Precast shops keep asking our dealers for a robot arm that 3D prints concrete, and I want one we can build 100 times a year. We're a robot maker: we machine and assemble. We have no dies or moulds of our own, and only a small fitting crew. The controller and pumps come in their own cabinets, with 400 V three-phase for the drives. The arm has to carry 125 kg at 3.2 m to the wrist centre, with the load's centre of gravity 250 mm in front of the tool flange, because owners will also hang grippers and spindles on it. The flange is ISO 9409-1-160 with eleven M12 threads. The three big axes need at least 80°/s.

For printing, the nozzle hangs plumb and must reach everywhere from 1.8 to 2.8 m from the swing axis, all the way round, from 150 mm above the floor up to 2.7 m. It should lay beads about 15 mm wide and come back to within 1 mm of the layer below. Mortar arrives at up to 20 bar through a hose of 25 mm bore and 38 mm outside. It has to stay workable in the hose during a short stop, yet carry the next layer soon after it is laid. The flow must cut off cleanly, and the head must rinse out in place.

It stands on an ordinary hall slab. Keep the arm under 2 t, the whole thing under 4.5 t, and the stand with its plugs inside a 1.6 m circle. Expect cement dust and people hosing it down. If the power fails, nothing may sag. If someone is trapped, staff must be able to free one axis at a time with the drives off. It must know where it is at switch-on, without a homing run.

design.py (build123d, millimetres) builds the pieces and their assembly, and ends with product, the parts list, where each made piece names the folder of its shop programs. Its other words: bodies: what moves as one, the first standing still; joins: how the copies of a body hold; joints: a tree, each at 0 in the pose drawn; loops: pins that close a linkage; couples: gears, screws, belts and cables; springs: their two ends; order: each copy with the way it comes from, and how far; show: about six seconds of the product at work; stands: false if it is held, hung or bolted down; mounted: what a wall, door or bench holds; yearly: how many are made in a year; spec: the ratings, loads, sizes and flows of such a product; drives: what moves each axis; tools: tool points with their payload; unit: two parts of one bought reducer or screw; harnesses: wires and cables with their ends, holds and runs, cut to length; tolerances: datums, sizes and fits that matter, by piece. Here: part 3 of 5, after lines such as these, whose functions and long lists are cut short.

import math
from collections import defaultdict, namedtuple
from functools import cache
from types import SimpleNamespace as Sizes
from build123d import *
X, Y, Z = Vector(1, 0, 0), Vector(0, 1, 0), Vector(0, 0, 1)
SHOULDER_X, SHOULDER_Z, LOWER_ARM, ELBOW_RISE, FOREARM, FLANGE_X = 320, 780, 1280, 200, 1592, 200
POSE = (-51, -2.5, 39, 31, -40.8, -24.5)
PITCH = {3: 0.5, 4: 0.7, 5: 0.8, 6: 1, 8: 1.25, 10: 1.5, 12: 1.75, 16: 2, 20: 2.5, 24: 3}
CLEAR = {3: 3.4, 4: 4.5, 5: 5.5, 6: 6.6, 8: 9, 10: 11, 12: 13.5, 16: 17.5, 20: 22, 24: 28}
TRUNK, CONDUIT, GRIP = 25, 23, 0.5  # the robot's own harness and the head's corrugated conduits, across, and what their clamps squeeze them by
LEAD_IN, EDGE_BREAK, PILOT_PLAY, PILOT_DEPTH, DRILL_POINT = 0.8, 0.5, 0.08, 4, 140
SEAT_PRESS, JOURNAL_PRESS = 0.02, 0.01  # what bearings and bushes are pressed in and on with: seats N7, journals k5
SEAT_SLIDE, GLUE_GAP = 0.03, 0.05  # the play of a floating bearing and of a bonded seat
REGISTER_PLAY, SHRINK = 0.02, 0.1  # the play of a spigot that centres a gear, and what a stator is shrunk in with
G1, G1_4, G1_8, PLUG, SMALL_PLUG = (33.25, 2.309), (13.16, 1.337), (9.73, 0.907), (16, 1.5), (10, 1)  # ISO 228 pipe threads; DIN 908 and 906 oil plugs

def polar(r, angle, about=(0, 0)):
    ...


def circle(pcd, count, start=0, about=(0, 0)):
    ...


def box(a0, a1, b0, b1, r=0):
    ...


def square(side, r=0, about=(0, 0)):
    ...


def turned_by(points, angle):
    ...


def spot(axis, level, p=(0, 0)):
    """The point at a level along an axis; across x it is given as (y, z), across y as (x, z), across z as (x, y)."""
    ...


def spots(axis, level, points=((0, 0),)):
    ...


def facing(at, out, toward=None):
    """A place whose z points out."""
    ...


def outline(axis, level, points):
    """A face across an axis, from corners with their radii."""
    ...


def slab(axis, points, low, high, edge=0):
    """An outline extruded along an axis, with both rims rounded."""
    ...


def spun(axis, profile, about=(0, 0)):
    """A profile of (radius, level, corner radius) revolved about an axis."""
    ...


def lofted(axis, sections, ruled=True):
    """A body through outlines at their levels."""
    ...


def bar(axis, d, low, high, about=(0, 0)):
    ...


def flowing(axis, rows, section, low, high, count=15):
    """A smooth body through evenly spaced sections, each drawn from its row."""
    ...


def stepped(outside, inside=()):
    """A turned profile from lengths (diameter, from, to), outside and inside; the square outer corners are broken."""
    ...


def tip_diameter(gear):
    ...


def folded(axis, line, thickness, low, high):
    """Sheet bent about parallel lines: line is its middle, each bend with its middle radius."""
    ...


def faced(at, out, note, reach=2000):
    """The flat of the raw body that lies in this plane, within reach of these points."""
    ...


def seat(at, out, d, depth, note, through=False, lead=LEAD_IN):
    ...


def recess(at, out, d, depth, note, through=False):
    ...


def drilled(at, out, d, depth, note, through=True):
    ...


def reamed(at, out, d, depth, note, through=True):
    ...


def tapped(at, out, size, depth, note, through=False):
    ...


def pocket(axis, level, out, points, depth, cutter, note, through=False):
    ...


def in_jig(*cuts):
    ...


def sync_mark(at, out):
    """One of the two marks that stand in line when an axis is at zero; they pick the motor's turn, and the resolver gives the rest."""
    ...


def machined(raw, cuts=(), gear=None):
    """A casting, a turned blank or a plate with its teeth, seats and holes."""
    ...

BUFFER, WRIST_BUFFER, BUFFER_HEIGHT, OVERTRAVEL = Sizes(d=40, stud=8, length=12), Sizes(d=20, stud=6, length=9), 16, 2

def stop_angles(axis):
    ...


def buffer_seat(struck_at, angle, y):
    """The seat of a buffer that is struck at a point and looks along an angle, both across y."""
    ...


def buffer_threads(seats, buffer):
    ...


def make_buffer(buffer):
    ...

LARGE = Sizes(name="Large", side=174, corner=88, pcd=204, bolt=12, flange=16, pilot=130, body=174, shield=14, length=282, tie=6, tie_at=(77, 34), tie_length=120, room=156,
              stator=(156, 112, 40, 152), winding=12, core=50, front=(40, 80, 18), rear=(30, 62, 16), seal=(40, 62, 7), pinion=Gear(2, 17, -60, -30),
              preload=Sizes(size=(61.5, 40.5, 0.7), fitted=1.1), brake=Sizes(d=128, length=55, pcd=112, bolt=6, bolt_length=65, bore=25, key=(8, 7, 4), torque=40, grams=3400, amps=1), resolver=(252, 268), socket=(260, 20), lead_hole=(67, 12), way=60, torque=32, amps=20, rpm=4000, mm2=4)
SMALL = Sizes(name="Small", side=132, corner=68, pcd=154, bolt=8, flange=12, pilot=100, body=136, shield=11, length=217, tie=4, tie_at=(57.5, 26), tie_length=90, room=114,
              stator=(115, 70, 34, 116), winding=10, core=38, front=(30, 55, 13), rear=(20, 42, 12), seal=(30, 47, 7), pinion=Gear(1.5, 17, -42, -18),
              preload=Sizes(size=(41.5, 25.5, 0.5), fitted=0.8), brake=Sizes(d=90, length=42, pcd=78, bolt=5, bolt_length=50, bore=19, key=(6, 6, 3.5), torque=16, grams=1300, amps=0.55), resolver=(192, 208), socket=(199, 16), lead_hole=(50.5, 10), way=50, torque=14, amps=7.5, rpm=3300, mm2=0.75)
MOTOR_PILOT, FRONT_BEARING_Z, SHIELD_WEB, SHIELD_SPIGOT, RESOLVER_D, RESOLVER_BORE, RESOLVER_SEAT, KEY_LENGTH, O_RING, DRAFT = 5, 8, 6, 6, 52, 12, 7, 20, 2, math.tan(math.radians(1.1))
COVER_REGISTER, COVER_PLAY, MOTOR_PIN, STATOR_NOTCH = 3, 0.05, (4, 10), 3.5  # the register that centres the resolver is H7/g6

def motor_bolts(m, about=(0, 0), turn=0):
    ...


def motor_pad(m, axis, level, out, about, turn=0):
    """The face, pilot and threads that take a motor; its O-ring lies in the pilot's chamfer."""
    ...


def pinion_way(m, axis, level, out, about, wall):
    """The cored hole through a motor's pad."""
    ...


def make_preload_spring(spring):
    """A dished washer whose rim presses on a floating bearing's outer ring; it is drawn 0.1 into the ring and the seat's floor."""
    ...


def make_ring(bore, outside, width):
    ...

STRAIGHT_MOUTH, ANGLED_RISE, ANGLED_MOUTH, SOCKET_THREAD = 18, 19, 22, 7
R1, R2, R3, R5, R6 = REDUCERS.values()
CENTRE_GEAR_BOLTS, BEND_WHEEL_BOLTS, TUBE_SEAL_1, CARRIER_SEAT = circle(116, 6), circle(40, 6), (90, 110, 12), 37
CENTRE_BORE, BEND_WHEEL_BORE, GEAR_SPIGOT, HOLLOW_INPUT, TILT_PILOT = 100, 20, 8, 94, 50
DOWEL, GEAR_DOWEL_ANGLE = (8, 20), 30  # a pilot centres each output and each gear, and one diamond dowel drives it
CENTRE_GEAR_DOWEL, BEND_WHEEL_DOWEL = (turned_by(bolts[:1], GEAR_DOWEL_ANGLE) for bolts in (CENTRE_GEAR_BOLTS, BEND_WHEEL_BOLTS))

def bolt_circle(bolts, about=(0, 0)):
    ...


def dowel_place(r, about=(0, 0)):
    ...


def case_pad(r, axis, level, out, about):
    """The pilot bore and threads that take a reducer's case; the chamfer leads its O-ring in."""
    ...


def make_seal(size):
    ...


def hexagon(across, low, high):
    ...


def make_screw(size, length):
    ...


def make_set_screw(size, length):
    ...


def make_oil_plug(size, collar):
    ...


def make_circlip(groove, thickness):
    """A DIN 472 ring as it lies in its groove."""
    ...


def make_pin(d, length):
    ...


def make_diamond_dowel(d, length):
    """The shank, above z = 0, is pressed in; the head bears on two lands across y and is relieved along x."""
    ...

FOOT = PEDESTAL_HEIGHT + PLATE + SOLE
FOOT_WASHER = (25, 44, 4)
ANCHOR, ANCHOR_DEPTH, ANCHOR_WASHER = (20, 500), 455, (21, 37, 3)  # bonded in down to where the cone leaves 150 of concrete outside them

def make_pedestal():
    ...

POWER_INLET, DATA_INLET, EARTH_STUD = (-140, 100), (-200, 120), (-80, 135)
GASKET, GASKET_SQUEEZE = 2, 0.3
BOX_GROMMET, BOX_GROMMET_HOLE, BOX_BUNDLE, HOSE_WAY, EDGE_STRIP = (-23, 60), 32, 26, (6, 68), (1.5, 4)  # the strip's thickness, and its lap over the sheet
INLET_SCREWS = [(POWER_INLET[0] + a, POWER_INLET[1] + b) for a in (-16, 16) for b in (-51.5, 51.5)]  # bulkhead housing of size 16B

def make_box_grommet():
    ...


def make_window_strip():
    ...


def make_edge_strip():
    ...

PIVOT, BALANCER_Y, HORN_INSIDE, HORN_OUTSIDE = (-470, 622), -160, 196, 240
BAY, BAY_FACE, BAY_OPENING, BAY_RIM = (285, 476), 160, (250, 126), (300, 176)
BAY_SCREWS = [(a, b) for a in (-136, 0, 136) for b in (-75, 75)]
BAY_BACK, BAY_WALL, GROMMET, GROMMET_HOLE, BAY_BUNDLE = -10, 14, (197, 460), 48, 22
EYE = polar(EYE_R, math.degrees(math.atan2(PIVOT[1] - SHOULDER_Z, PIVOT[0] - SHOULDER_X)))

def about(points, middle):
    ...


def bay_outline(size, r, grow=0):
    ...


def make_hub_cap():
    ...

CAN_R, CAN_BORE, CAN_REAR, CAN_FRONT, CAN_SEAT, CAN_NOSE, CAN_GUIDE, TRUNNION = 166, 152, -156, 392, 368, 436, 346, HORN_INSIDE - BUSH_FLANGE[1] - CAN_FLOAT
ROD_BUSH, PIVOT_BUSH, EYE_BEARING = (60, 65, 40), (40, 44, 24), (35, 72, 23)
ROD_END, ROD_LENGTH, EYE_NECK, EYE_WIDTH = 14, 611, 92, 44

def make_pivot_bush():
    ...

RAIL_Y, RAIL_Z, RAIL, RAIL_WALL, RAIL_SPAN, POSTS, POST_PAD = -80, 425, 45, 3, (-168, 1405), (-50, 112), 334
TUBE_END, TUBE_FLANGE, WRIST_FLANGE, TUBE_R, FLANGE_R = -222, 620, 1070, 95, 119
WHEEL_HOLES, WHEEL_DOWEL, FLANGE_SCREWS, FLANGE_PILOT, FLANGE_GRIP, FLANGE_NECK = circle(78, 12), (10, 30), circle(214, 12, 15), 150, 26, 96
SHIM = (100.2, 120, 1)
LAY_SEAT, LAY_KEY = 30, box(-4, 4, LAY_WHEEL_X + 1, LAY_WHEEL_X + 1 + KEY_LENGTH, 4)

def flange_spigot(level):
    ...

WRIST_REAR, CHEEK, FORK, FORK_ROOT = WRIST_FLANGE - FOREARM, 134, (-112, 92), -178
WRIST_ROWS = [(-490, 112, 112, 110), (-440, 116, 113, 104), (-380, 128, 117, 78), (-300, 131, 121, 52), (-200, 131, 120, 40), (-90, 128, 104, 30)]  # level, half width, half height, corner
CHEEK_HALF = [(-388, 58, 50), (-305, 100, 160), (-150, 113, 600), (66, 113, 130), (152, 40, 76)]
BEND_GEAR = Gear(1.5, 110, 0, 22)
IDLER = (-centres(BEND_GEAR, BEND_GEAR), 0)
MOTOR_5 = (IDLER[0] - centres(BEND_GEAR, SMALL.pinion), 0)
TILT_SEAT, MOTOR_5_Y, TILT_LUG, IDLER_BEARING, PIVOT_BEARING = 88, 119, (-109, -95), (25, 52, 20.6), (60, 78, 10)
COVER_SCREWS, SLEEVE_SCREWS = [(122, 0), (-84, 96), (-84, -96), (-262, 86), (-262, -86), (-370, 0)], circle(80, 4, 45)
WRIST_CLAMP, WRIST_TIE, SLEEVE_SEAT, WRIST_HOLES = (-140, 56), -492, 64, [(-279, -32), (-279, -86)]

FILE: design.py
DRESS_CLAMP, TWIN_BORES = Pos(-60, 118, CHEEK_HALF[2][1]) * Rot(0, 0, 20), (22, 52)  # on the far cheek, between the loop for axis 4 and that for axes 5 and 6
TILT_EAR, TILT_MARK = Sizes(x=115, half=66, y=80), 10  # the ears strike the buffers
WRIST_BUFFERS = [buffer_seat(*turned_by([(TILT_EAR.x, side * TILT_EAR.half)], -end), -end - 90 * side, TILT_EAR.y) for end, side in zip(stop_angles(5), (1, -1))]
WRIST_CUTS = [faced(spots("y", CHEEK), Y, "gear cheek"), recess(spots("y", CHEEK), Y, R5.flange[0] + 2, CHEEK - TILT_SEAT - R5.flange[1], "reducer flange recess"),
              seat(spots("y", TILT_SEAT + R5.flange[1]), Y, R5.body, TILT_SEAT + R5.flange[1] - FORK[1], "reducer pilot", through=True, lead=O_RING),
              tapped(spots("y", TILT_SEAT + R5.flange[1], bolt_circle(R5.bolts)), Y, 8, TILT_SEAT + R5.flange[1] - FORK[1], "reducer screws", through=True),
              seat(spots("y", CHEEK, [IDLER]), Y, 32, 6, "idler stud seat"), tapped(spots("y", CHEEK - 6, [IDLER]), Y, 10, 22, "idler screw"), tapped(spots("y", CHEEK, COVER_SCREWS), Y, 6, 13, "cover screws"),
              faced(spots("y", -CHEEK), -Y, "cable cheek"), seat(spots("y", -CHEEK), -Y, SLEEVE_SEAT, CHEEK + FORK[0], "pivot sleeve bore", through=True),
              tapped(spots("y", -CHEEK, COVER_SCREWS + SLEEVE_SCREWS), -Y, 6, 13, "cover and sleeve screws"), tapped(spots("y", -CHEEK, [WRIST_CLAMP]), -Y, 8, 12, "cable clamp"),
              *motor_pad(SMALL, "y", MOTOR_5_Y, -Y, MOTOR_5)[:2], tapped(spots("y", CHEEK, motor_bolts(SMALL, MOTOR_5)), Y, SMALL.bolt, CHEEK - MOTOR_5_Y, "motor screws", through=True),
              *flange_spigot(WRIST_REAR), *buffer_threads(WRIST_BUFFERS, WRIST_BUFFER), sync_mark((TILT_MARK, FORK[1] + 8, CHEEK_HALF[2][1]), Z),
              *in_jig(tapped(spots("z", WRIST_ROWS[3][2] + 1, WRIST_HOLES), Z, 8, 16, "accessory holes"), tapped([DRESS_CLAMP.position], Z, 8, 12, "twin clamp"))]


def cheek_outline(inset=0):
    points = [(x, -z, r) for x, z, r in CHEEK_HALF] + CHEEK_HALF[::-1]
    ways = [(Vector(*b[:2]) - Vector(*a[:2])).normalized() for a, b in zip(points, points[1:] + points[:1])]
    shifts = [Z.cross(ways[k - 1] + ways[k]) * (inset / (1 + ways[k - 1].dot(ways[k]))) for k in range(len(points))]
    return [(x + s.X, z + s.Y, r - inset) for (x, z, r), s in zip(points, shifts)]


@cache
def raw_wrist_housing():
    with BuildPart() as wrist:
        add(spun("x", [(0, WRIST_REAR - PILOT_DEPTH), (FLANGE_R, WRIST_REAR - PILOT_DEPTH), (FLANGE_R, -482, 10), (100, -462), (0, -462)]))
        add(flowing("x", WRIST_ROWS, lambda y, z, r: box(-y, y, -z, z, r), WRIST_ROWS[0][0], WRIST_ROWS[-1][0], 11))
        add(slab("y", cheek_outline(), -CHEEK, CHEEK))
        add(slab("z", box(FORK_ROOT, 300, *FORK, 24), -150, 150), mode=Mode.SUBTRACT)
        add([slab("y", [(FORK_ROOT + 30, side * 50), (FORK_ROOT - 26, side * 130), (FORK_ROOT + 30, side * 130)], -66, 66) for side in (1, -1)], mode=Mode.SUBTRACT)  # room for the tool disc at full tilt
        add([at * slab("z", box(-10, FORK[1] + 6 - TILT_EAR.y, -11, 11, 3), -66, 0) for at in WRIST_BUFFERS])
        add(slab("y", square(SMALL.side + 16, 14, MOTOR_5), -CHEEK - 1, MOTOR_5_Y + 3), mode=Mode.SUBTRACT)  # motor room
        add(slab("y", square(SMALL.side - 4, 22, MOTOR_5), MOTOR_5_Y, MOTOR_5_Y + 4))
        add(lofted("x", [(WRIST_REAR - 10, square(128, 63)), (-485, square(128, 63)), (-450, square(190, 90)), (-375, box(-112, 112, -98, 98, 66)), (-315, box(-114, 114, -98, 98, 50))]), mode=Mode.SUBTRACT)
        add(slab("y", box(-355, -320, -20, 46, 10), -CHEEK - 1, -60), mode=Mode.SUBTRACT)  # way for motor 5's socket and the cables of axis 6
        add([slab("y", box(-517, -503, -24, -9, 4), -70, 70), slab("x", box(-6, 6, -15, -8.5, 2), -510, WRIST_TIE + 14)])  # tie bridge
        add(pinion_way(SMALL, "y", MOTOR_5_Y, -Y, MOTOR_5, CHEEK - MOTOR_5_Y), mode=Mode.SUBTRACT)
    return wrist.part


def make_wrist_housing():
    return machined(raw_wrist_housing(), WRIST_CUTS)


COVER_CROWN, COVER_ROOM, COVER_SEAT = [(0, 0), (14, 2), (29, 9), (41, 24), (47, 44)], [(0, 7), (13, 8.5), (26, 15), (36, 28), (41, 45)], 15  # height, inset
WRIST_COVER_CUTS = [faced(spots("z", 0), -Z, "rim"), drilled(spots("z", 0, COVER_SCREWS), -Z, CLEAR[6], 44, "screw holes"), recess(spots("z", 47, COVER_SCREWS), Z, 12, 47 - COVER_SEAT, "counterbores")]


def wrist_cover_outside():
    with BuildPart() as cover:
        add(lofted("z", [(z, cheek_outline(inset)) for z, inset in COVER_CROWN], ruled=False))
        add(lofted("z", [(45, box(-92, 92, -50, 50, 49)), (50, box(-86, 86, -44, 44, 43))]))  # raised oval
    return cover.part


@cache
def raw_wrist_cover():
    with BuildPart() as room:
        add(lofted("z", [(z, cheek_outline(inset)) for z, inset in COVER_ROOM], ruled=False))
        add([bar("z", 26, 0, 45, p) for p in COVER_SCREWS], mode=Mode.SUBTRACT)
    with BuildPart() as cover:
        add(wrist_cover_outside())
        add(room.part, mode=Mode.SUBTRACT)
    return cover.part


def make_wrist_cover():
    return machined(raw_wrist_cover(), WRIST_COVER_CUTS)


BEND_WHEEL_PROFILE = stepped([(tip_diameter(BEND_GEAR), 0, 22)], [(BEND_WHEEL_BORE, 0, 10), (130, 10, 22)])
BEND_WHEEL_CUTS = [drilled(spots("z", 10, BEND_WHEEL_BOLTS), Z, CLEAR[6], 10, "gear screws"), reamed(spots("z", 10, BEND_WHEEL_DOWEL), Z, DOWEL[0], 10, "dowel")]
IDLER_SEAT, IDLER_TOP = IDLER_BEARING[1] - SEAT_PRESS, CHEEK + 6 + IDLER_BEARING[2]
IDLER_PROFILE = stepped([(tip_diameter(BEND_GEAR), 0, 22)], [(46, 0, 2), (IDLER_SEAT, 2, 22)])
IDLER_STUD_PROFILE = stepped([(32 - 0.03, -6, 6), (IDLER_BEARING[0] + JOURNAL_PRESS, 6, 25.5)], [(CLEAR[10], -6, 25.5)])
PIVOT_SLEEVE_PROFILE = stepped([(PIVOT_BEARING[0] - SEAT_SLIDE, -36, -24), (SLEEVE_SEAT - 0.04, -24, 0), (96, 0, 5)], [(54, -36, -36), (50, -33, 0), (60, 5, 5)])  # the bearing floats on it by 1 each way
PIVOT_SLEEVE_CUTS = [drilled(spots("z", 5, SLEEVE_SCREWS), Z, CLEAR[6], 5, "flange screws")]


def make_bend_wheel():
    return machined(spun("z", BEND_WHEEL_PROFILE), BEND_WHEEL_CUTS, BEND_GEAR)


def make_idler():
    return machined(spun("z", IDLER_PROFILE), gear=BEND_GEAR)


def make_idler_stud():
    return spun("z", IDLER_STUD_PROFILE)


def make_pivot_sleeve():
    return machined(spun("z", PIVOT_SLEEVE_PROFILE), PIVOT_SLEEVE_CUTS)


DISC, MOTOR_6_X = 28, 80
TILT_NOSE = FLANGE_X - DISC - R6.flange[2]
TILT_R, OIL_6 = 90, 103  # filling and drain plugs
# Motor 6's cable is tied to a carrier that reaches from the tilt housing through the pivot sleeve, and coils round axis 5 under the cover like a clock spring
CARRIER_SHEET, CARRIER_HALF, CARRIER_FOOT, CARRIER_TOP, COIL_R, COIL_LEAD = 2, 11, TILT_LUG[0] + PIVOT_BEARING[2] + 2, -CHEEK - 15, 34, 45
CARRIER_LINE = [(4, CARRIER_FOOT - CARRIER_SHEET / 2), (20, CARRIER_FOOT - CARRIER_SHEET / 2, 3.5), (20, CARRIER_TOP + CARRIER_SHEET / 2, 3.5), (COIL_R + 10, CARRIER_TOP + CARRIER_SHEET / 2)]
CARRIER_SCREWS = [(11, -5.5), (11, 5.5)]
CARRIER_CUTS = [drilled(spots("y", CARRIER_FOOT, CARRIER_SCREWS), Y, CLEAR[4], CARRIER_SHEET, "screw holes"), drilled(spots("y", CARRIER_TOP, circle(12, 2, COIL_LEAD + 90, (COIL_R, 0))), -Y, 4, CARRIER_SHEET, "holes for the tie")]
TILT_CUTS = [faced(spots("x", TILT_NOSE), X, "seat of reducer 6"), *case_pad(R6, "x", TILT_NOSE, X, (0, 0)), *motor_pad(SMALL, "x", MOTOR_6_X, -X, (0, 0)),
             faced(spots("y", TILT_SEAT), Y, "drive lug", 70), seat(spots("y", TILT_SEAT), Y, TILT_PILOT, PILOT_DEPTH + 1, "output pilot"), tapped(spots("y", TILT_SEAT, bolt_circle(R5.out_bolts)), Y, 10, 19, "output screws", through=True), reamed(spots("y", TILT_SEAT, dowel_place(R5)), Y, DOWEL[0], 14, "dowel", through=False),
             faced(spots("y", TILT_LUG[0]), -Y, "pivot lug", 70), seat(spots("y", TILT_LUG[0]), -Y, PIVOT_BEARING[1] - SEAT_PRESS, PIVOT_BEARING[2], "pivot bearing seat"),
             recess(spots("y", TILT_LUG[0] + PIVOT_BEARING[2]), -Y, 72, 2, "seat of the cable carrier"), pocket("y", CARRIER_FOOT, -Y, box(-33, 3, -25, 25, 17), 3, 12, "cable way", through=True),
             tapped(spots("y", CARRIER_FOOT, CARRIER_SCREWS), -Y, 4, 10, "carrier screws", through=True),
             *in_jig(*[tapped([X * OIL_6 + side * TILT_R], side, SMALL_PLUG, 31, "oil plug", through=True) for side in (Z, -Z)]), sync_mark((TILT_MARK, TILT_SEAT - 8, 68), Z), sync_mark((TILT_NOSE - 7, 0, TILT_R), Z)]

@cache
def raw_tilt_housing():
    with BuildPart() as tilt:
        add(spun("x", [(0, MOTOR_6_X + 3), (87, MOTOR_6_X + 3, 4), (TILT_R, 110, 40), (TILT_R, TILT_NOSE), (0, TILT_NOSE)]))
        add(slab("y", box(TILT_EAR.x - 13, TILT_EAR.x + 13, -TILT_EAR.half, TILT_EAR.half, 3), 56, TILT_SEAT - 2))
        add(slab("x", square(SMALL.side - 4, 16), MOTOR_6_X, MOTOR_6_X + 6))
        add(slab("y", [(-68, -68, 68), (40, -68, 60), (104, -46, 6), (104, 46, 6), (40, 68, 60), (-68, 68, 68)], TILT_SEAT - 19, TILT_SEAT))
        add(slab("y", [(-54, -54, 54), (90, -54), (90, 54), (-54, 54, 54)], *TILT_LUG))
        add(slab("y", box(4, 90, -14, 14, 4), TILT_LUG[1] - 1, CARRIER_FOOT + 10))  # rib under the cable carrier
        add(slab("z", [(84, TILT_LUG[0]), (100, TILT_LUG[0], 16), (124, -84, 10), (124, -60), (84, -60)], -54, 54))
        add(spun("x", [(0, MOTOR_6_X + 16), (60, MOTOR_6_X + 16, 4), (64, TILT_NOSE), (0, TILT_NOSE)]), mode=Mode.SUBTRACT)
        add(pinion_way(SMALL, "x", MOTOR_6_X, -X, (0, 0), 16), mode=Mode.SUBTRACT)
    return tilt.part


def make_tilt_housing():
    return machined(raw_tilt_housing(), TILT_CUTS)


def make_cable_carrier():
    return machined(folded("z", CARRIER_LINE, CARRIER_SHEET, -CARRIER_HALF, CARRIER_HALF), CARRIER_CUTS)


# The tool face follows ISO 9409-1-160-11-M12: recess 100 H7, dowel hole 12 H7.
TOOL_HOLES, TOOL_RECESS, TOOL_RIM = circle(160, 12, 90), 100, 18
TOOL_DISC_PROFILE = stepped([(134, -DISC - PILOT_DEPTH, -TOOL_RIM), (200, -TOOL_RIM, 0)], [(R6.out, -DISC - PILOT_DEPTH, -DISC), (30, -DISC, -8), (TOOL_RECESS, -8, 0)])
TOOL_DISC_CUTS = [tapped(spots("z", 0, TOOL_HOLES[1:]), Z, 12, TOOL_RIM, "tool screws", through=True), reamed(spots("z", 0, TOOL_HOLES[:1]), Z, 12, TOOL_RIM, "tool dowel"),
                  drilled(spots("z", -8, bolt_circle(R6.out_bolts)), Z, CLEAR[10], DISC - 8, "output screws"), recess(spots("z", -8, bolt_circle(R6.out_bolts)), Z, 17.5, 9, "counterbores"),
                  reamed(spots("z", -8, dowel_place(R6)), Z, DOWEL[0], DISC - 8, "dowel"), sync_mark((0, 100, -TOOL_RIM / 2), Y)]


def make_tool_disc():
    return machined(spun("z", TOOL_DISC_PROFILE), TOOL_DISC_CUTS)


# ---------------------------------------------------------------- mixing head: origin on the mixer's axis, level with axis 6
MIXER_X, ADAPTER, ADAPTER_RIM, BODY_BACK, BODY_TOP, BODY_BOTTOM, EAR_FACE, CHAMBER = 192, 52, 16, -42, 35, -162, 12, 34.5
ADAPTER_SCREWS = [p for p in TOOL_HOLES if abs(p[0]) > 60]
BRACKET_SCREWS, BODY_SCREWS, NOZZLE_SCREWS = circle(76, 4, 45), [(y, z) for y in (-32, 32) for z in (-132, -55, 12)], circle(54, 4, 45)
ADAPTER_PROFILE = stepped([(TOOL_RECESS - 0.15, -5, 0), (196, 0, ADAPTER_RIM), (132, ADAPTER_RIM, ADAPTER)], [(40, -5, ADAPTER)])
ADAPTER_CUTS = [drilled(spots("z", 0, ADAPTER_SCREWS), -Z, CLEAR[12], ADAPTER_RIM, "tool screws"), reamed(spots("z", 0, TOOL_HOLES[:1]), -Z, 12, ADAPTER_RIM, "tool dowel"),
                drilled(spots("z", -5, BRACKET_SCREWS), -Z, CLEAR[10], ADAPTER + 5, "bracket screws"), recess(spots("z", -5, BRACKET_SCREWS), -Z, 17.5, 12, "counterbores")]
BRACKET_BACK, BRACKET_HALF, BRACKET_TOP, AIR_VALVE = ADAPTER - MIXER_X, 41, 46, (-104, -6)
BRACKET_OUTLINE = [(BRACKET_BACK, BRACKET_TOP), (BRACKET_BACK, -62), (-74, -112, 20), (-70, -148), (BODY_BACK, -148), (BODY_BACK, 30), (-70, BRACKET_TOP, 20)]
VALVE_SCREWS = [(AIR_VALVE[0], AIR_VALVE[1] + z) for z in (-22, 22)]
BRACKET_CUTS = [faced(spots("x", BODY_BACK), X, "body seat"), tapped(spots("x", BODY_BACK, BODY_SCREWS), X, 8, 18, "body screws"), faced(spots("x", BRACKET_BACK), -X, "adapter seat"),
                tapped(spots("x", BRACKET_BACK, BRACKET_SCREWS), -X, 10, 22, "adapter screws"), tapped(spots("y", -BRACKET_HALF, VALVE_SCREWS), -Y, 4, 10, "air valve screws")]
INLET_Z, INLET_LEAN, INLET_FACE, INJECTOR_Z, INJECTOR_X, BODY_PILOT = -60, 50, 132, -76, 50, 38
LANTERN_FOOT, LANTERN_FLANGE, LANTERN_SCREWS, LANTERN_DOWEL = 20, (84, 7), [p[:2] for p in square(72)], (0, -33)  # the screws stand clear of the motor's flange above them
LANCE, LANCE_TIP, LANCE_RING, POPPET = 10, CHAMBER / 2 - INJECTOR_X, 4, (2, 6)  # the injector's nose reaches the chamber's wall, and its poppet shuts there
POPPET_PISTON, POPPET_LIFT = (20, 26, 30), 0.3
CHAMBER_FLUSH = (0, 42, -1)  # water enters at the top of the chamber and washes all of it out through the nozzle
INLET_WAY = Z.rotate(Axis.Y, INLET_LEAN)
INLET_MOUTH = Z * INLET_Z + INLET_WAY * INLET_FACE
MIXER_BODY_CUTS = [faced(spots("x", BODY_BACK), -X, "back"), drilled(spots("x", BODY_BACK, BODY_SCREWS), -X, CLEAR[8], EAR_FACE - BODY_BACK, "body screws"),
                   recess(spots("x", 42, BODY_SCREWS), X, 14.5, 42 - EAR_FACE, "counterbores"), faced(spots("x", INJECTOR_X, [(0, INJECTOR_Z)]), X, "injector pad", 16),
                   tapped(spots("x", INJECTOR_X, [(0, INJECTOR_Z)]), X, G1_4, 14, "injector port"), reamed(spots("x", INJECTOR_X, [(0, INJECTOR_Z)]), X, LANCE, 36, "bore for the injector's nose"),
                   faced(spots("z", BODY_BOTTOM), -Z, "nozzle face"), recess(spots("z", BODY_BOTTOM), -Z, CHAMBER, BODY_TOP - BODY_BOTTOM, "mixing chamber", through=True),
                   seat(spots("z", BODY_BOTTOM), -Z, BODY_PILOT, 6, "nozzle pilot", lead=1.45 * O_RING), tapped(spots("z", BODY_BOTTOM, NOZZLE_SCREWS), -Z, 6, 14, "nozzle screws"),
                   faced(spots("z", BODY_TOP), Z, "lantern face"), seat(spots("z", BODY_TOP), Z, BODY_PILOT, BODY_TOP - LANTERN_FOOT + 0.5, "lantern pilot", lead=1.45 * O_RING),
                   *[tapped(spots("z", BODY_TOP, [p for p in LANTERN_SCREWS if p[0] * side > 0]), Z, 6, depth, "lantern screws", through=side > 0) for side, depth in ((-1, 11), (1, 14))],
                   reamed(spots("z", BODY_TOP, [LANTERN_DOWEL]), Z, MOTOR_PIN[0], MOTOR_PIN[1] / 2, "lantern dowel", through=False),
                   recess([Vector(CHAMBER_FLUSH)], Y, 16, 1, "flushing port spot face"), tapped([Vector(CHAMBER_FLUSH) - Y], Y, G1_8, 10, "flushing port"), drilled([Vector(CHAMBER_FLUSH) - Y], Y, 5, 26, "water way"),
                   faced([INLET_MOUTH], INLET_WAY, "inlet face", 30), tapped([INLET_MOUTH], INLET_WAY, G1, 20, "G1 inlet"), drilled([INLET_MOUTH], INLET_WAY, 25, INLET_FACE - 4, "mortar way", through=False)]


def make_adapter_plate():
    return machined(spun("z", ADAPTER_PROFILE), ADAPTER_CUTS)


@cache
def raw_head_bracket():
    with BuildPart() as bracket:
        add(slab("y", BRACKET_OUTLINE, -BRACKET_HALF, BRACKET_HALF))
        add(slab("y", box(-90, -68, -76, 22, 10), -60, 60), mode=Mode.SUBTRACT)
    return bracket.part


def make_head_bracket():
    return machined(raw_head_bracket(), BRACKET_CUTS)


@cache
def raw_mixer_body():
    with BuildPart() as body:
        add([bar("z", 76, -100, BODY_TOP), slab("z", square(LANTERN_FLANGE[0], 3), BODY_TOP - 14, BODY_TOP)])
        add(slab("z", [(BODY_BACK, -45, 4), (45, -45, 45), (45, 45, 45), (BODY_BACK, 45, 4)], BODY_BOTTOM, -96))
        add(slab("z", box(BODY_BACK, EAR_FACE + 3, -42, 42, 3), -100, 28))
        add(bar("x", 26, 0, INJECTOR_X, (0, INJECTOR_Z)))
        add(bar("z", 46, -INLET_FACE, 0).moved(facing(INLET_MOUTH, INLET_WAY)))
    return body.part


def make_mixer_body():
    return machined(raw_mixer_body(), MIXER_BODY_CUTS)


# Two pressure seals with grease between them hold the mortar; what passes both drips out of the leak holes, well below the bearings.
# The shaft's collar lies between the bearings, which stand between the seat's floor and a circlip that takes the mortar's thrust.
MIXER_BEARING, MIXER_SEAL, MIXER_BEARING_Z, MIXER_MOTOR_Z, MIXER_MOTOR_SCREWS, MIXER_PILOT = (20, 42, 12), (18, 28, 7), (64, 114), 178, circle(72, 4, 45), 50
LANTERN_WAIST, MIXER_SHAFT, MIXER_STEM, LEAK_Z = 22, (-160, 148), 17, 50
LANTERN_BLANK, MIXER_SEAL_Z = 114, [LANTERN_FOOT + k * MIXER_SEAL[2] for k in range(3)]
CIRCLIP, CIRCLIP_Z = (44.5, 1.75), MIXER_BEARING_Z[1] + MIXER_BEARING[2]  # DIN 472 for a bore of 42
MIXER_RELIEF = (37, MIXER_BEARING_Z[0] - 0.5, MIXER_BEARING_Z[0])  # the seat's floor bears on the outer ring alone
CIRCLIP_GROOVE = (CIRCLIP[0], CIRCLIP_Z, CIRCLIP_Z + 1.85)
LANTERN_PROFILE = stepped([(BODY_PILOT - 0.05, LANTERN_FOOT, BODY_TOP), (LANTERN_BLANK, BODY_TOP, BODY_TOP + LANTERN_FLANGE[1]), (56, BODY_TOP + LANTERN_FLANGE[1], 62), (72, 105, 164), (92, 164, MIXER_MOTOR_Z)],
                          [(MIXER_SEAL[1], MIXER_SEAL_Z[0], MIXER_SEAL_Z[2]), (LANTERN_WAIST, MIXER_SEAL_Z[2], MIXER_RELIEF[1]), MIXER_RELIEF,
                           (MIXER_BEARING[1] - SEAT_PRESS, MIXER_BEARING_Z[0], CIRCLIP_Z + 6), (MIXER_PILOT, CIRCLIP_Z + 6, MIXER_MOTOR_Z)])
CLAMP_WAY = Vector(polar(1, 55))
LANTERN_CLAMP = facing(CLAMP_WAY * 36 + Z * 145, CLAMP_WAY, (CLAMP_WAY.cross(Z) - Z / 2).normalized())  # the conduits end here
LANTERN_CUTS = [tapped([LANTERN_CLAMP.position], CLAMP_WAY, 8, 12, "twin clamp", through=True), *[drilled([side * 28 + Z * LEAK_Z], side, 6, 18, "leak hole") for side in (Y, -Y)],
                tapped(spots("z", MIXER_MOTOR_Z, MIXER_MOTOR_SCREWS), Z, 4, 10, "motor screws"), drilled(spots("y", 36, [(0, 138), (0, 158)]), Y, 8, 12, "key holes for the coupling")]
LANTERN_FLANGE_CUTS = [*[pocket("z", BODY_TOP, -Z, turned_by(box(LANTERN_FLANGE[0] / 2, LANTERN_BLANK / 2 + 3, -52, 52, 8), turn), LANTERN_FLANGE[1] + 0.5, 16, "side of the flange", through=True) for turn in range(0, 360, 90)],
                       drilled(spots("z", BODY_TOP, LANTERN_SCREWS), -Z, CLEAR[6], LANTERN_FLANGE[1], "flange screws"), reamed(spots("z", BODY_TOP, [LANTERN_DOWEL]), -Z, MOTOR_PIN[0], LANTERN_FLANGE[1], "dowel")]
MIXER_PINS = [(CHAMBER_FLUSH[2] - 19 * k, (Y, X)[k % 2]) for k in range(9)]
MIXER_JOURNAL, MIXER_END, SEAL_TRACK = MIXER_BEARING[0] + JOURNAL_PRESS, 12 - REGISTER_PLAY, (14, MIXER_BEARING_Z[0] - 4)
MIXER_COLLAR = (25, MIXER_BEARING_Z[0] + MIXER_BEARING[2], MIXER_BEARING_Z[1])
MIXER_SHAFT_PROFILE = stepped([(MIXER_STEM, MIXER_SHAFT[0], SEAL_TRACK[0] - 3), (MIXER_SEAL[0], *SEAL_TRACK), (MIXER_JOURNAL, SEAL_TRACK[1] + 3, MIXER_COLLAR[1]), MIXER_COLLAR,
                               (MIXER_JOURNAL, MIXER_COLLAR[2], CIRCLIP_Z + 1), (MIXER_END, CIRCLIP_Z + 1, MIXER_SHAFT[1])])
MIXER_SHAFT_CUTS = [reamed([Z * z + way * (MIXER_STEM / 2) for z, w in MIXER_PINS if w == way], way, 4, MIXER_STEM, "mixing pins") for way in (X, Y)]
NOZZLE_THREAD, NOZZLE_END, TIP_END = (20, 1.5), -281, -340
NOZZLE_BORE, TIP_BORE, TIP_THREAD_SPAN = 18.5, 12, (NOZZLE_END + 3, NOZZLE_END + 13)
NOZZLE_PROFILE = stepped([(42, NOZZLE_END, BODY_BOTTOM - 10), (68, BODY_BOTTOM - 10, BODY_BOTTOM), (BODY_PILOT - 0.05, BODY_BOTTOM, BODY_BOTTOM + 5)], [(NOZZLE_BORE, NOZZLE_END, -200), (CHAMBER, BODY_BOTTOM + 5, BODY_BOTTOM + 5)])
FLUSH_Z = -240
NOZZLE_CUTS = [drilled(spots("z", BODY_BOTTOM, NOZZLE_SCREWS), Z, CLEAR[6], 10, "flange screws"), tapped(spots("z", NOZZLE_END), -Z, NOZZLE_THREAD, 16, "tip thread", through=True),
               recess(spots("y", 21, [(0, FLUSH_Z)]), Y, 16, 2, "flushing port spot face"), tapped(spots("y", 19, [(0, FLUSH_Z)]), Y, G1_8, 12, "flushing port", through=True)]
TIP_PROFILE = stepped([(16, TIP_END, NOZZLE_END - 5), (26, NOZZLE_END - 5, NOZZLE_END), (17.5, NOZZLE_END, NOZZLE_END + 3), (NOZZLE_THREAD[0], *TIP_THREAD_SPAN)], [(TIP_BORE, TIP_END, TIP_THREAD_SPAN[1])])


def make_lantern():
    with BuildPart() as lantern:
        add(spun("z", LANTERN_PROFILE))
        add(bar("z", *CIRCLIP_GROOVE), mode=Mode.SUBTRACT)
    return machined(lantern.part, LANTERN_CUTS + LANTERN_FLANGE_CUTS)


def make_mixer_shaft():
    return machined(spun("z", MIXER_SHAFT_PROFILE), MIXER_SHAFT_CUTS)


def make_nozzle():
    return machined(spun("z", NOZZLE_PROFILE), NOZZLE_CUTS)


def make_nozzle_tip():
    return spun("z", TIP_PROFILE)


MIXER_PLUGS, MIXER_MOTOR_TOP = [(0, -14), (0, 14)], 122


def make_mixer_motor():
    with BuildPart() as motor:
        add(spun("z", stepped([(MIXER_PILOT - 0.05, -3, 0), (58, 0, 70)])))
        add(slab("z", square(62, 6), 0, 4))
        add(bar("z", 12.1, -3, 20), mode=Mode.SUBTRACT)
        add([bar("z", CLEAR[4], 0, 4, p) for p in MIXER_MOTOR_SCREWS], mode=Mode.SUBTRACT)
    return motor.part


def make_mixer_encoder():
    with BuildPart() as cap:
        add(spun("z", stepped([(58, 70, 84), (55, 84, 88), (58, 88, 112)])))
        add([bar("z", 13, 110, MIXER_MOTOR_TOP, p) for p in MIXER_PLUGS])
    return cap.part


def make_mixer_motor_shaft():
    return spun("z", stepped([(12, -26, 19.95)]))


# No air reaches the pinch valve's sleeve: a double-acting ring piston 68 / 40 gives 1.4 kN at 6 bar, and wedges of 4 to 1 make that 2.8 kN on each of two pinch rollers.
# The flattened sleeve, 39 x 25, pushes back with 2 kN at 20 bar.
VALVE_LENGTH, VALVE_PORTS, TEE_LENGTH, TEE_BRANCH, SENSOR_SOCKET = 160, {"shut": 84, "open": 24}, 84, (52, 96), (17, 17)
# The coupler's keeper chain hangs in an arc between two eyes: links 24 x 10 between the wire's middles.
LINK, LINK_PITCH, LINK_TURN, LINK_COUNT, EYE_RING, CHAIN_START = (24, 10, 2.4), 22.4, 25, 5, 7, (124, 14)
CHAIN_WAYS = [184 + LINK_TURN * (LINK_COUNT // 2 - k) for k in range(LINK_COUNT)]
CHAIN_JOINTS = [CHAIN_START]
for angle in CHAIN_WAYS:
    CHAIN_JOINTS.append(polar(LINK_PITCH, angle, CHAIN_JOINTS[-1]))


def make_pinch_valve():
    with BuildPart() as valve:
        add(spun("z", stepped([(G1[0], -16, 0), (60, 0, 4), (74, 10, 112), (68, 112, 118), (78, 118, 140), (52, 140, VALVE_LENGTH)], [(25, -16, VALVE_LENGTH - 20), (G1[0], VALVE_LENGTH - 20, VALVE_LENGTH)])))
        add([bar("y", 14, -50, -30, (0, z)) for z in VALVE_PORTS.values()])
    return valve.part


def chain_eye(end, turn):
    """The eye in which the first or the last link hangs."""
    angle = CHAIN_WAYS[end] + 180 * (end == 0)
    wire = polar((LINK[0] - LINK_PITCH) / 2, angle, CHAIN_JOINTS[end])
    return Solid.make_torus(EYE_RING, LINK[2] / 2, Plane(facing(spot("y", 0, polar(EYE_RING - LINK[2] - 0.15, angle + turn, wire)), Y)))


def make_keeper_chain():
    """Its links are drawn as one"""
    length, width, wire = LINK
    link = Solid.sweep(outline("x", 0, square(wire, wire / 2, (width / 2, 0))), outline("z", 0, box(-length / 2, length / 2, -width / 2, width / 2, width / 2)).outer_wire())
    with BuildPart() as chain:
        for k, (joint, angle) in enumerate(zip(CHAIN_JOINTS, CHAIN_WAYS), 1):
            add(link.moved(facing(spot("y", 0, polar(LINK_PITCH / 2, angle, joint)), Y, spot("y", 0, polar(1, angle))) * Rot(90 * k, 0, 0)))
    return chain.part


def make_inlet_tee():
    """The mortar comes in by the branch; the sensor shuts the run's far end."""
    level, reach = TEE_BRANCH
    with BuildPart() as tee:
        add(spun("z", stepped([(G1[0], -16, 0), (42, 0, TEE_LENGTH - 12), (34, TEE_LENGTH - 6, TEE_LENGTH)])))
        add([hexagon(46, 0, 16), spun("x", stepped([(34, 0, 44), (46, 46, 60), (36, 60, reach)]), (0, level)), chain_eye(-1, 24)])
        add([bar("z", 25, -16, TEE_LENGTH - 14), bar("z", G1_4[0], TEE_LENGTH - 14, TEE_LENGTH), bar("x", 25, 0, reach, (0, level))], mode=Mode.SUBTRACT)
    return tee.part


def make_hose_coupling():
    level, reach = TEE_BRANCH
    with BuildPart() as coupling:
        add(spun("x", stepped([(56, 64, 74), (52, 74, 78), (60, 80, 130), (46, 142, 142)], [(36, 64, reach), (25, reach, 122), (G1[0], 122, 142)]), (0, level)))
        add([slab("z", box(78, 126, side * 31 - 4, side * 31 + 4, 3), level - 6, level + 6) for side in (1, -1)])  # cam levers
        add(chain_eye(0, 30))
    return coupling.part


def make_pressure_sensor():
    with BuildPart() as sensor:
        add(spun("z", stepped([(G1_4[0], -14, 0), (24, 0, 24), (14, 27, 34)])))
        add([hexagon(27, 0, 9), bar("x", 8, 0, SENSOR_SOCKET[0], (0, SENSOR_SOCKET[1]))])
    return sensor.part


def make_injector():
    with BuildPart() as injector:
        add(spun("z", stepped([(LANCE - 0.05, LANCE_TIP, -11), (G1_4[0], -11, 0), (24, 0, 5), (54, 5, 30), (48, 30, 42), (16, 42, 52)],
                              [(POPPET[1], LANCE_TIP, LANCE_TIP), (4, LANCE_TIP + 1, 20), (POPPET[0], 20, POPPET_PISTON[1] - POPPET_LIFT), (POPPET_PISTON[0] + 0.05, POPPET_PISTON[1] - POPPET_LIFT, POPPET_PISTON[2]), (0, POPPET_PISTON[2], 52)])))
        add([bar("y", 13, side * 29 - 9, side * 29 + 9, (0, 18)) for side in (1, -1)] + [bar("z", 7, 42, 45, p) for p in circle(36, 4, 45)])
        add([bar("y", 3, 0, 38, (0, 18)), spun("z", box(LANCE / 2 - 0.75 * O_RING, LANCE / 2, LANCE_TIP + LANCE_RING - 1.35, LANCE_TIP + LANCE_RING + 1.35))], mode=Mode.SUBTRACT)
    return injector.part


def make_injector_poppet():
    """It opens into the chamber, so the mortar's pressure helps its spring to shut it."""
    stem, head = (d / 2 for d in POPPET)
    piston, low, high = POPPET_PISTON
    return spun("z", [(0, LANCE_TIP), (head, LANCE_TIP), (stem, LANCE_TIP + head - stem), (stem, low), (piston / 2, low), (piston / 2, high), (0, high)])


def make_air_valve():
    with BuildPart() as valve:
        add(slab("z", box(-17, 17, -30, 30, 3), 0, 24))
        add(slab("z", box(-11, 11, -14, 14, 2), 24, 44))  # coil
        add([bar("z", CLEAR[4], 0, 24, (0, z - AIR_VALVE[1])) for _, z in VALVE_SCREWS], mode=Mode.SUBTRACT)
    return valve.part


def make_flush_valve():
    with BuildPart() as valve:
        add(spun("z", stepped([(G1_8[0], -8, 0), (14, 0, 44)])))
        add(spun("x", stepped([(16, -9, 26), (12, 26, 34), (17, 34, 60)]), (0, 36)))
    return valve.part


# ---------------------------------------------------------------- hose rail over the forearm
POST_HEIGHT, RAIL_STUD = RAIL_Z - RAIL / 2 - POST_PAD, 130
POST_PROFILE = stepped([(44, 0, POST_HEIGHT)], [(CLEAR[12], 0, POST_HEIGHT)])
RAIL_SLEEVE_PROFILE = stepped([(20, 0, RAIL - RAIL_WALL)], [(CLEAR[12], 0, RAIL - RAIL_WALL)])  # keeps the screws from crushing the tube
# The saddles are half couplers for the mortar hose; the first three carry the head's hoses in rubber liners.
HOSE_RISE, SADDLE, SADDLE_R, SADDLE_EAR, CAP_EAR, SADDLE_SCREWS, SADDLE_STUD, MORTAR_HOSE, CONDUIT_SADDLES = 55, 25, 26, (43, 12), 8, (-34, 34), 35, 38, 3
SADDLES = [facing(X * (x - SADDLE / 2), X) * Rot(0, 0, turn) for x, turn in ((70, 0), (850, 0), (1385, 0), (-150, 90), (700, 90), (1345, 90))]
SADDLE_FEET = [(Plane(at).from_local_coords((0, 0, SADDLE / 2)), Plane(at).y_dir) for at in SADDLES]
RAIL_CUTS = [*[drilled(spots("z", RAIL / 2, [(x, 0) for x in POSTS]), Z, d, depth, note) for d, depth, note in ((CLEAR[12], RAIL, "post screws"), (20.5, RAIL_WALL, "way for the sleeves"))],
             *[drilled([at - out * (RAIL / 2)], -out, d, depth, note) for at, out in SADDLE_FEET for d, depth, note in ((CLEAR[8], RAIL, "saddle screw"), (14, RAIL_WALL, "way for its head"))]]
SADDLE_CUTS = [tapped(spots("y", HOSE_RISE, [(x, SADDLE / 2) for x in SADDLE_SCREWS]), Y, 8, SADDLE_EAR[1], "cap screw and stud", through=True),
               tapped(spots("y", RAIL / 2, [(0, SADDLE / 2)]), -Y, 8, 15, "rail screw", through=True)]
CAP_CUTS = [drilled(spots("y", CAP_EAR, [(x, SADDLE / 2) for x in SADDLE_SCREWS]), Y, CLEAR[8], CAP_EAR, "cap screw and stud")]


def make_rail_post():
    return spun("z", POST_PROFILE)


def make_rail_sleeve():
    return spun("z", RAIL_SLEEVE_PROFILE)


def make_rail():
    with BuildPart() as rail:
        with BuildSketch(Plane.YZ.offset(RAIL_SPAN[0])):
            RectangleRounded(RAIL, RAIL, 2 * RAIL_WALL)
            RectangleRounded(RAIL - 2 * RAIL_WALL, RAIL - 2 * RAIL_WALL, RAIL_WALL, mode=Mode.SUBTRACT)
        extrude(amount=RAIL_SPAN[1] - RAIL_SPAN[0])
    return machined(rail.part, RAIL_CUTS)


def raw_hose_saddle():
    lip, ear, under = RAIL / 2 + 0.2, SADDLE_EAR[0], HOSE_RISE - SADDLE_EAR[1]
    side = [(lip, RAIL / 2, 5.5), (lip, 14), (lip + 4, 14, 2), (lip + 4, 27, 4), (10, 31, 5), (26, under, 6), (ear, under, 5), (ear, HOSE_RISE)]
    with BuildPart() as saddle:
        add(slab("z", side + [(-x, *rest) for x, *rest in side[::-1]], 0, SADDLE))
        add(bar("z", MORTAR_HOSE - GRIP, 0, SADDLE, (0, HOSE_RISE)), mode=Mode.SUBTRACT)
    return saddle.part


def make_hose_saddle():
    return machined(raw_hose_saddle(), SADDLE_CUTS)


def raw_hose_cap():
    side = [(SADDLE_EAR[0], 0), (SADDLE_EAR[0], CAP_EAR, 4), (SADDLE_R - 1, CAP_EAR, 5)]
    with BuildPart() as cap:
        add(slab("z", [*side, (0, 1.9 * SADDLE_R, SADDLE_R - 1), *[(-x, *rest) for x, *rest in side[::-1]]], 0, SADDLE))
        add(bar("z", MORTAR_HOSE - GRIP, 0, SADDLE), mode=Mode.SUBTRACT)
    return cap.part


def make_hose_cap():
    return machined(raw_hose_cap(), CAP_CUTS)


# ---------------------------------------------------------------- where each link stands
AT_BASE = Pos(0, 0, FOOT)
AT_FRAME = AT_BASE * Rot(0, 0, POSE[0])
AT_ARM = AT_FRAME * Pos(SHOULDER_X, 0, SHOULDER_Z) * Rot(0, POSE[1], 0)
AT_ELBOW = AT_ARM * Pos(0, 0, LOWER_ARM) * Rot(0, POSE[2], 0)
AT_TUBE = AT_ELBOW * Pos(0, 0, ELBOW_RISE) * Rot(POSE[3], 0, 0)
AT_WRIST = AT_TUBE * Pos(FOREARM, 0, 0)
AT_TILT = AT_WRIST * Rot(0, POSE[4], 0)
AT_FLANGE = AT_TILT * Pos(FLANGE_X, 0, 0) * Rot(POSE[5], 0, 0)
AT_HEAD = AT_FLANGE * Pos(MIXER_X, 0, 0)
AT_INLET = AT_HEAD * facing(INLET_MOUTH, INLET_WAY)


def point(at, *p):
    return (at * Pos(Vector(*p))).position


def way(at, *p):
    return point(at, *p) - at.position


PIVOT_POINT, EYE_POINT = point(AT_FRAME, spot("y", BALANCER_Y, PIVOT)), point(AT_ARM, spot("y", BALANCER_Y, EYE))
AT_CAN = facing(PIVOT_POINT, (EYE_POINT - PIVOT_POINT).normalized(), Z)
PISTON_Z = (EYE_POINT - PIVOT_POINT).length - EYE_NECK - ROD_LENGTH
AT_ROD, SPRING_FITTED = AT_CAN * Pos(0, 0, PISTON_Z), CAN_SEAT - PISTON_Z

# ---------------------------------------------------------------- board bay: the cover's inner face on z = 0, the bay toward +z
BAY_COVER, STANDOFF, BOARD = 4, 8, 1.6
MEASURING = Sizes(size=(160, 68), at=(-36, 24))
RELEASE = Sizes(size=(160, 44), at=(-36, -36))
BUTTONS, ENABLE_BUTTON, BATTERY, BATTERY_SCREWS = [(-50 + 20 * k, -11) for k in range(6)], (70, -2), (86, 0), [(0, -42), (0, 42)]
FINGER_HOLE = 14  # the buttons lie behind the cover and the gasket, where only a fingertip reaches them


def feedback_nets(k):
    """A motor's three resolver windings, and its thermistor, which lies in series with the other five: a twisted pair each."""
    return [*[winding + end for winding in (f"EXC{'AB'[k // 4]}", f"SIN{k}", f"COS{k}") for end in "PN"], f"PTC{k - 1}", f"PTC{k}"]


MEASURING_PLUGS = {"J7": ["+24V", "GND", "RS485A", "RS485B", "PTC0", "PTC6"], "J8": ["VBAT", "GND"], **{f"J{k}": [*feedback_nets(k), "GND", ""] for k in range(1, 7)}}  # pin 9 takes the cable's screen
RELEASE_PLUGS = {"J1": ["+24VB", "GNDB", "+24VR", ""], "J2": [n for k in (1, 2, 3) for n in (f"BRAKE{k}", "GNDB")], "J3": [n for k in (4, 5, 6) for n in (f"BRAKE{k}", "GNDB")]}


def board_holes(board):
    return [(x * (board.size[0] / 2 - 5), y * (board.size[1] / 2 - 5)) for x in (-1, 0, 1) for y in (-1, 1)]


STANDOFFS = [p for board in (MEASURING, RELEASE) for p in about(board_holes(board), board.at)]
BAY_COVER_CUTS = [tapped(spots("z", 0, STANDOFFS + about(BATTERY_SCREWS, BATTERY)), Z, 3, BAY_COVER, "standoffs and battery", through=True)]


def raw_bay_cover():
    with BuildPart() as cover:
        add(slab("z", bay_outline(BAY_RIM, 14, -2), -BAY_COVER, 0))
        add([bar("z", CLEAR[6], -BAY_COVER, 0, p) for p in BAY_SCREWS], mode=Mode.SUBTRACT)
        add([bar("z", FINGER_HOLE, -BAY_COVER, 0, p) for p in about([*BUTTONS, ENABLE_BUTTON], RELEASE.at)], mode=Mode.SUBTRACT)
    return cover.part


def make_bay_cover():
    return machined(raw_bay_cover(), BAY_COVER_CUTS)


def make_bay_gasket():
    """It seals the rim, and is the membrane over the buttons."""
    with BuildPart() as gasket:
        add(slab("z", bay_outline(BAY_RIM, 14, -2), 0, GASKET))
        add([bar("z", 7, 0, GASKET, p) for p in BAY_SCREWS + STANDOFFS], mode=Mode.SUBTRACT)
        add(slab("z", about(box(-21, 21, -49, 49, 4), BATTERY), 0, GASKET), mode=Mode.SUBTRACT)
    return gasket.part


def make_bay_grommet():
    return spun("z", stepped([(GROMMET_HOLE + 3.5, -BAY_WALL, 0), (GROMMET_HOLE + 12, 0, 4)], [(BAY_BUNDLE, -BAY_WALL, 4)]))


def make_board(board):
    with BuildPart() as card:
        with BuildSketch():
            Rectangle(*board.size)
            with Locations(*board_holes(board)):
                Circle(1.6, mode=Mode.SUBTRACT)
        extrude(amount=BOARD)
    return card.part


def make_standoff():
    with BuildPart() as standoff:
        add([hexagon(5.5, 0, STANDOFF), bar("z", 3, -BAY_COVER, 0)])
        add(bar("z", 3, 2, STANDOFF), mode=Mode.SUBTRACT)
    return standoff.part


def make_battery():
    with BuildPart() as pack:
        add([slab("z", box(-20, 20, -34, 34, 4), 0, 22), slab("z", box(-8, 8, -48, 48, 4), 0, 2)])
        add([bar("z", CLEAR[3], 0, 2, p) for p in BATTERY_SCREWS], mode=Mode.SUBTRACT)
    return pack.part


INLET_SHELL = box(-21.5, 21.5, -46.5, 46.5, 5)


def make_power_inlet():
    with BuildPart() as inlet:
        add([slab("z", box(-22, 22, -56.5, 56.5, 4), 0, 4), slab("z", INLET_SHELL, 0, 28), slab("z", box(-17, 17, -42, 42, 3), -12, 0)])
        add([bar("z", CLEAR[4], 0, 4, (y - POWER_INLET[0], z - POWER_INLET[1])) for y, z in INLET_SCREWS], mode=Mode.SUBTRACT)
    return inlet.part


def make_data_inlet():
    return spun("z", stepped([(20, -12, 0), (27, 0, 4), (23, 4, STRAIGHT_MOUTH)]))


def make_power_hood():
    with BuildPart() as hood:
        add(lofted("z", [(0, INLET_SHELL), (56, box(-21.5, 21.5, -36, 36, 10))]))
        add([hexagon(45, 56, 64), bar("z", 40, 64, 80), hexagon(45, 80, HOOD)])
        add([slab("z", box(-24, 24, -49, 49, 7), -8, 2) - slab("z", INLET_SHELL, -8, 0)])  # collar with the locking levers
    return hood.part


def make_nut(size, across, height):
    with BuildPart() as nut:
        add(hexagon(across, 0, height))
        add(bar("z", size, 0, height), mode=Mode.SUBTRACT)
    return nut.part


def make_rail_knob():
    with BuildPart() as knob:
        add(spun("z", stepped([(12, -RAIL_STUD, 0), (30, 0, 12), (38, 16, 44), (16, 52, 64)])))
        add(slab("x", box(-22, 22, 60, 75, 6), -9, 9, 2))
    return knob.part


# ---------------------------------------------------------------- what holds the cables
HOOD, BLOCK, BLOCK_WIDTH, BLOCK_SPAN = 96, 24, 25, (-44, 66)
BLOCK_BORES = {"trunk": (-23, TRUNK), "cables": (20, CONDUIT), "hoses": (48, CONDUIT)}  # place from the screw, bore
BLOCK_CUTS = [drilled(spots("y", BLOCK), Y, CLEAR[8], BLOCK, "clamping screw")]


def raw_cable_block():
    with BuildPart() as half:
        add(slab("z", box(*BLOCK_SPAN, 0, BLOCK, 2), -BLOCK_WIDTH / 2, BLOCK_WIDTH / 2))
        add([bar("z", d - GRIP, -BLOCK_WIDTH, BLOCK_WIDTH, (x, 0)) for x, d in BLOCK_BORES.values()], mode=Mode.SUBTRACT)
    return half.part


def make_cable_block():
    return machined(raw_cable_block(), BLOCK_CUTS)


def make_cable_clamp(bore, height):
    with BuildPart() as clamp:
        add([bar("z", 8, -9, height), hexagon(13, 0, 5), bar("x", bore + 9, -9, 9, (0, height))])
        add(slab("x", box(-bore / 2 - 10, bore / 2 + 10, height - 3, height + 3, 1), -8, 8))
        add(bar("x", bore, -10, 10, (0, height)), mode=Mode.SUBTRACT)
    return clamp.part


def make_twin_clamp():
    low, high = TWIN_BORES
    with BuildPart() as clamp:
        add([bar("z", 8, -9, low), hexagon(13, 0, 5), slab("x", box(-16, 16, low - 16, high + 16, 14), -10, 10)])
        add([bar("x", CONDUIT, -11, 11, (0, height)) for height in (low, high)], mode=Mode.SUBTRACT)
    return clamp.part


# ---------------------------------------------------------------- the pieces
GREY, ORANGE, STEEL, STAINLESS, ZINC = "#b4b8bc paint", "#e2570f paint", "ground steel", "stainless steel", "zinc steel"
IRON, CAST_ALU, BAR_ALU, GEAR_STEEL, C45, S235, V2A = "ductile iron", "aluminium A356", "aluminium 6061-T6", "case-hardening steel 16MnCr5", "steel C45", "mild steel S235", "stainless steel 304"
pieces, builders, places, bodies, joins, order = {}, {}, defaultdict(list), defaultdict(list), [], []


def threads(cuts):
    return [{"male": False, "d": c.d, "pitch": c.pitch, "from": list(p), "to": list(p - c.out * c.depth)} for c in cuts if c.kind == "tap" for p in c.at]


def thread(size, low, high, male=True):
    d, pitch = size if isinstance(size, tuple) else (size, PITCH[size])
    return [{"male": male, "d": d, "pitch": pitch, "from": [0, 0, high], "to": [0, 0, low]}]


def made(name, build, material, finish, cuts=(), turned=()):
    builders[name], pieces[name] = build, {"folder": name.lower().replace(" ", "_"), "material": material, "finish": finish}
    if threads(cuts) or turned:
        pieces[name]["threads"] = [*threads(cuts), *turned]


def bought(name, build, sold_as, material=None, finish=None, grams=None, threads=None):
    builders[name], pieces[name] = build, {key: value for key, value in (("bought", sold_as), ("material", material), ("finish", finish), ("grams", grams), ("threads", threads)) if value}
    return name


bought("Pedestal", make_pedestal, "pedestal of printed and filled concrete, 1390 x 640, drilled for twelve M20 anchor rods", "concrete", "#8e8d84 matt paint", 1800000)
bought("Anchor bolt", lambda: make_pin(*ANCHOR), "resin anchor rod M20 x 500, class 8.8", "steel", ZINC, 1040, thread(ANCHOR[0], ANCHOR_DEPTH, ANCHOR[1]))
bought("Anchor washer", lambda: make_ring(*ANCHOR_WASHER), "ISO7089 M20")
bought("Anchor nut", lambda: make_nut(20, 30, 18), "ISO4032 M20")

bought("Foot bolt", lambda: make_screw(24, 70), "socket cap screw ISO 4762 M24 x 70, class 8.8", "steel", ZINC, 400, thread(24, -70, 0))
bought("Foot washer", lambda: make_ring(*FOOT_WASHER), "hardened washer 25 x 44 x 4", "steel", ZINC, 32)
bought("Oil plug", lambda: make_oil_plug(PLUG[0], 21), "screw plug DIN908 M16x1.5 with magnet and seal", "steel", ZINC, 20, thread(PLUG, -9, 0))
bought("Small oil plug", lambda: make_set_screw(SMALL_PLUG[0], 8), "taper screw plug DIN906 M10x1, coated with sealant", "steel", ZINC, 4, thread(SMALL_PLUG, -8, 0))
bought("Diamond dowel", lambda: make_diamond_dowel(*DOWEL), "diamond locating pin {} x {}, hardened, shank n6, head g6".format(*DOWEL), "alloy steel", STEEL, 7)
bought("Tool dowel", lambda: make_pin(12, 30), "ISO2338 12x30")
for name, size in (("Motor pin", MOTOR_PIN), ("Dowel", DOWEL), ("Wheel dowel", WHEEL_DOWEL)):
    bought(name, lambda size=size: make_pin(*size), "ISO2338 {}x{}".format(*size))
for name, buffer, grams in (("Stop buffer", BUFFER, 50), ("Wrist buffer", WRIST_BUFFER, 12)):
    bought(name, lambda buffer=buffer: make_buffer(buffer), f"polyurethane stop buffer {buffer.d} x {BUFFER_HEIGHT}, 95 Shore A, on a steel plate with an M{buffer.stud} stud", "rubber", "black rubber", grams, thread(buffer.stud, -buffer.length, 0))
for name, spring, grams in (("Large preload spring", LARGE.preload, 9), ("Small preload spring", SMALL.preload, 3)):
    bought(name, lambda spring=spring: make_preload_spring(spring), "ball bearing disc spring {} x {} x {}".format(*spring.size), "spring steel", "blackened steel", grams)
    pieces[name]["flexible"] = True
bought("Saddle stud", lambda: make_pin(8, SADDLE_STUD), f"threaded stud DIN 976 M8 x {SADDLE_STUD}", "steel", ZINC, 14, thread(8, 0, SADDLE_STUD))
bought("Saddle nut", lambda: make_nut(8, 13, 6.8), "ISO4032 M8")
bought("Saddle liner", lambda: make_ring(CONDUIT - GRIP, MORTAR_HOSE - GRIP, SADDLE), f"slit rubber clamp insert {MORTAR_HOSE} to {CONDUIT}", "rubber EPDM", "black rubber", 20)
bought("Circlip", lambda: make_circlip(*CIRCLIP), "internal circlip DIN 472 42 x 1.75", "spring steel", "blackened steel", 5)
pieces["Circlip"]["flexible"] = True
bought("Mixer seal", lambda: make_seal(MIXER_SEAL), "rotary pressure seal {} x {} x {} for slurries, 50 bar, filled PTFE lip on an EPDM body".format(*MIXER_SEAL), "rubber EPDM", "black rubber", 6)
bought("Hub cap", make_hub_cap, "push-in cover cap for a bore of 190, flange 236", "rubber NBR", "#a6a9ae plastic", 190)
bought("Bay grommet", make_bay_grommet, "split sealing grommet for a hole of 48, potted round its cables", "rubber EPDM", "black rubber", 40)
bought("Box grommet", make_box_grommet, f"split sealing grommet for a hole of {BOX_GROMMET_HOLE}, potted round its cables", "rubber EPDM", "black rubber", 12)
bought("Window strip", make_window_strip, "rubber edging of L section, 5.5 x 5.5, cut to 220", "rubber EPDM", "black rubber", 4)
bought("Edge strip", make_edge_strip, "rubber edging of U section for sheet of 2.5, cut to 70", "rubber EPDM", "black rubber", 3)
bought("Mixing pin", lambda: make_pin(4, 30), "ISO2338 4x30", V2A, STAINLESS)
bought("Lantern dowel", lambda: make_pin(*MOTOR_PIN), "ISO2338 {}x{}".format(*MOTOR_PIN), V2A, STAINLESS)
bought("Layshaft key", lambda: slab("x", LAY_KEY, LAY_SEAT / 2 - 4, LAY_SEAT / 2 + 3), "parallel key DIN 6885 A 8 x 7 x 20", "steel", "steel", 8)
bought("Standoff", make_standoff, f"hexagon standoff M3 x {STANDOFF}, male and female", "brass", "nickel", 2, thread(3, -BAY_COVER, 0) + thread(3, 2, STANDOFF, False))
bought("Battery", make_battery, "lithium backup battery pack 3.6 V 5 Ah with protection, leads and screw lugs", "ABS", "black plastic", 70)
bought("Power inlet", make_power_inlet, "heavy-duty connector set, size 16B, modular, 32 contacts, 500 V 20 A: bulkhead housing, and lever-locked hood with an M40 EMC gland", "aluminium", "dark grey paint", 160)
bought("Data inlet", make_data_inlet, "M23 signal receptacle, 6 contacts, M20x1.5 panel thread", "brass", "nickel", 60, thread((20, 1.5), -12, 0))
bought("Lock nut", lambda: make_nut(20, 24, 4), "gland lock nut M20x1.5", "brass", "nickel", 7, thread((20, 1.5), 0, 4, False))
bought("Preload shim", lambda: make_ring(*SHIM), "shim ring DIN 988 100 x 120 x 1", "steel", "steel", 27)
bought("Rod bush", lambda: make_ring(*ROD_BUSH), "wrapped composite bush 60 x 65 x 40", "bronze", "bronze", 145)
bought("Pivot bush", make_pivot_bush, "wrapped composite flanged bush 40 x 44 x 26, flange 53 x 2", "bronze", "bronze", 60)
MIXER_MOTOR = "brushless servo motor 48 V 250 W with 5:1 planetary gear and encoder, 3.5 N m, 600 rpm"
bought("Mixer motor", make_mixer_motor, MIXER_MOTOR, "steel", "black paint", 950)
bought("Mixer encoder", make_mixer_encoder, MIXER_MOTOR, "aluminium", "aluminium", 220)
bought("Mixer motor shaft", make_mixer_motor_shaft, MIXER_MOTOR, "steel", STEEL, 40)
bought("Coupling", lambda: make_ring(12, 30, 36), "bellows shaft coupling with clamp hubs, 12 x 12, 30 x 36", "aluminium", "aluminium", 55)
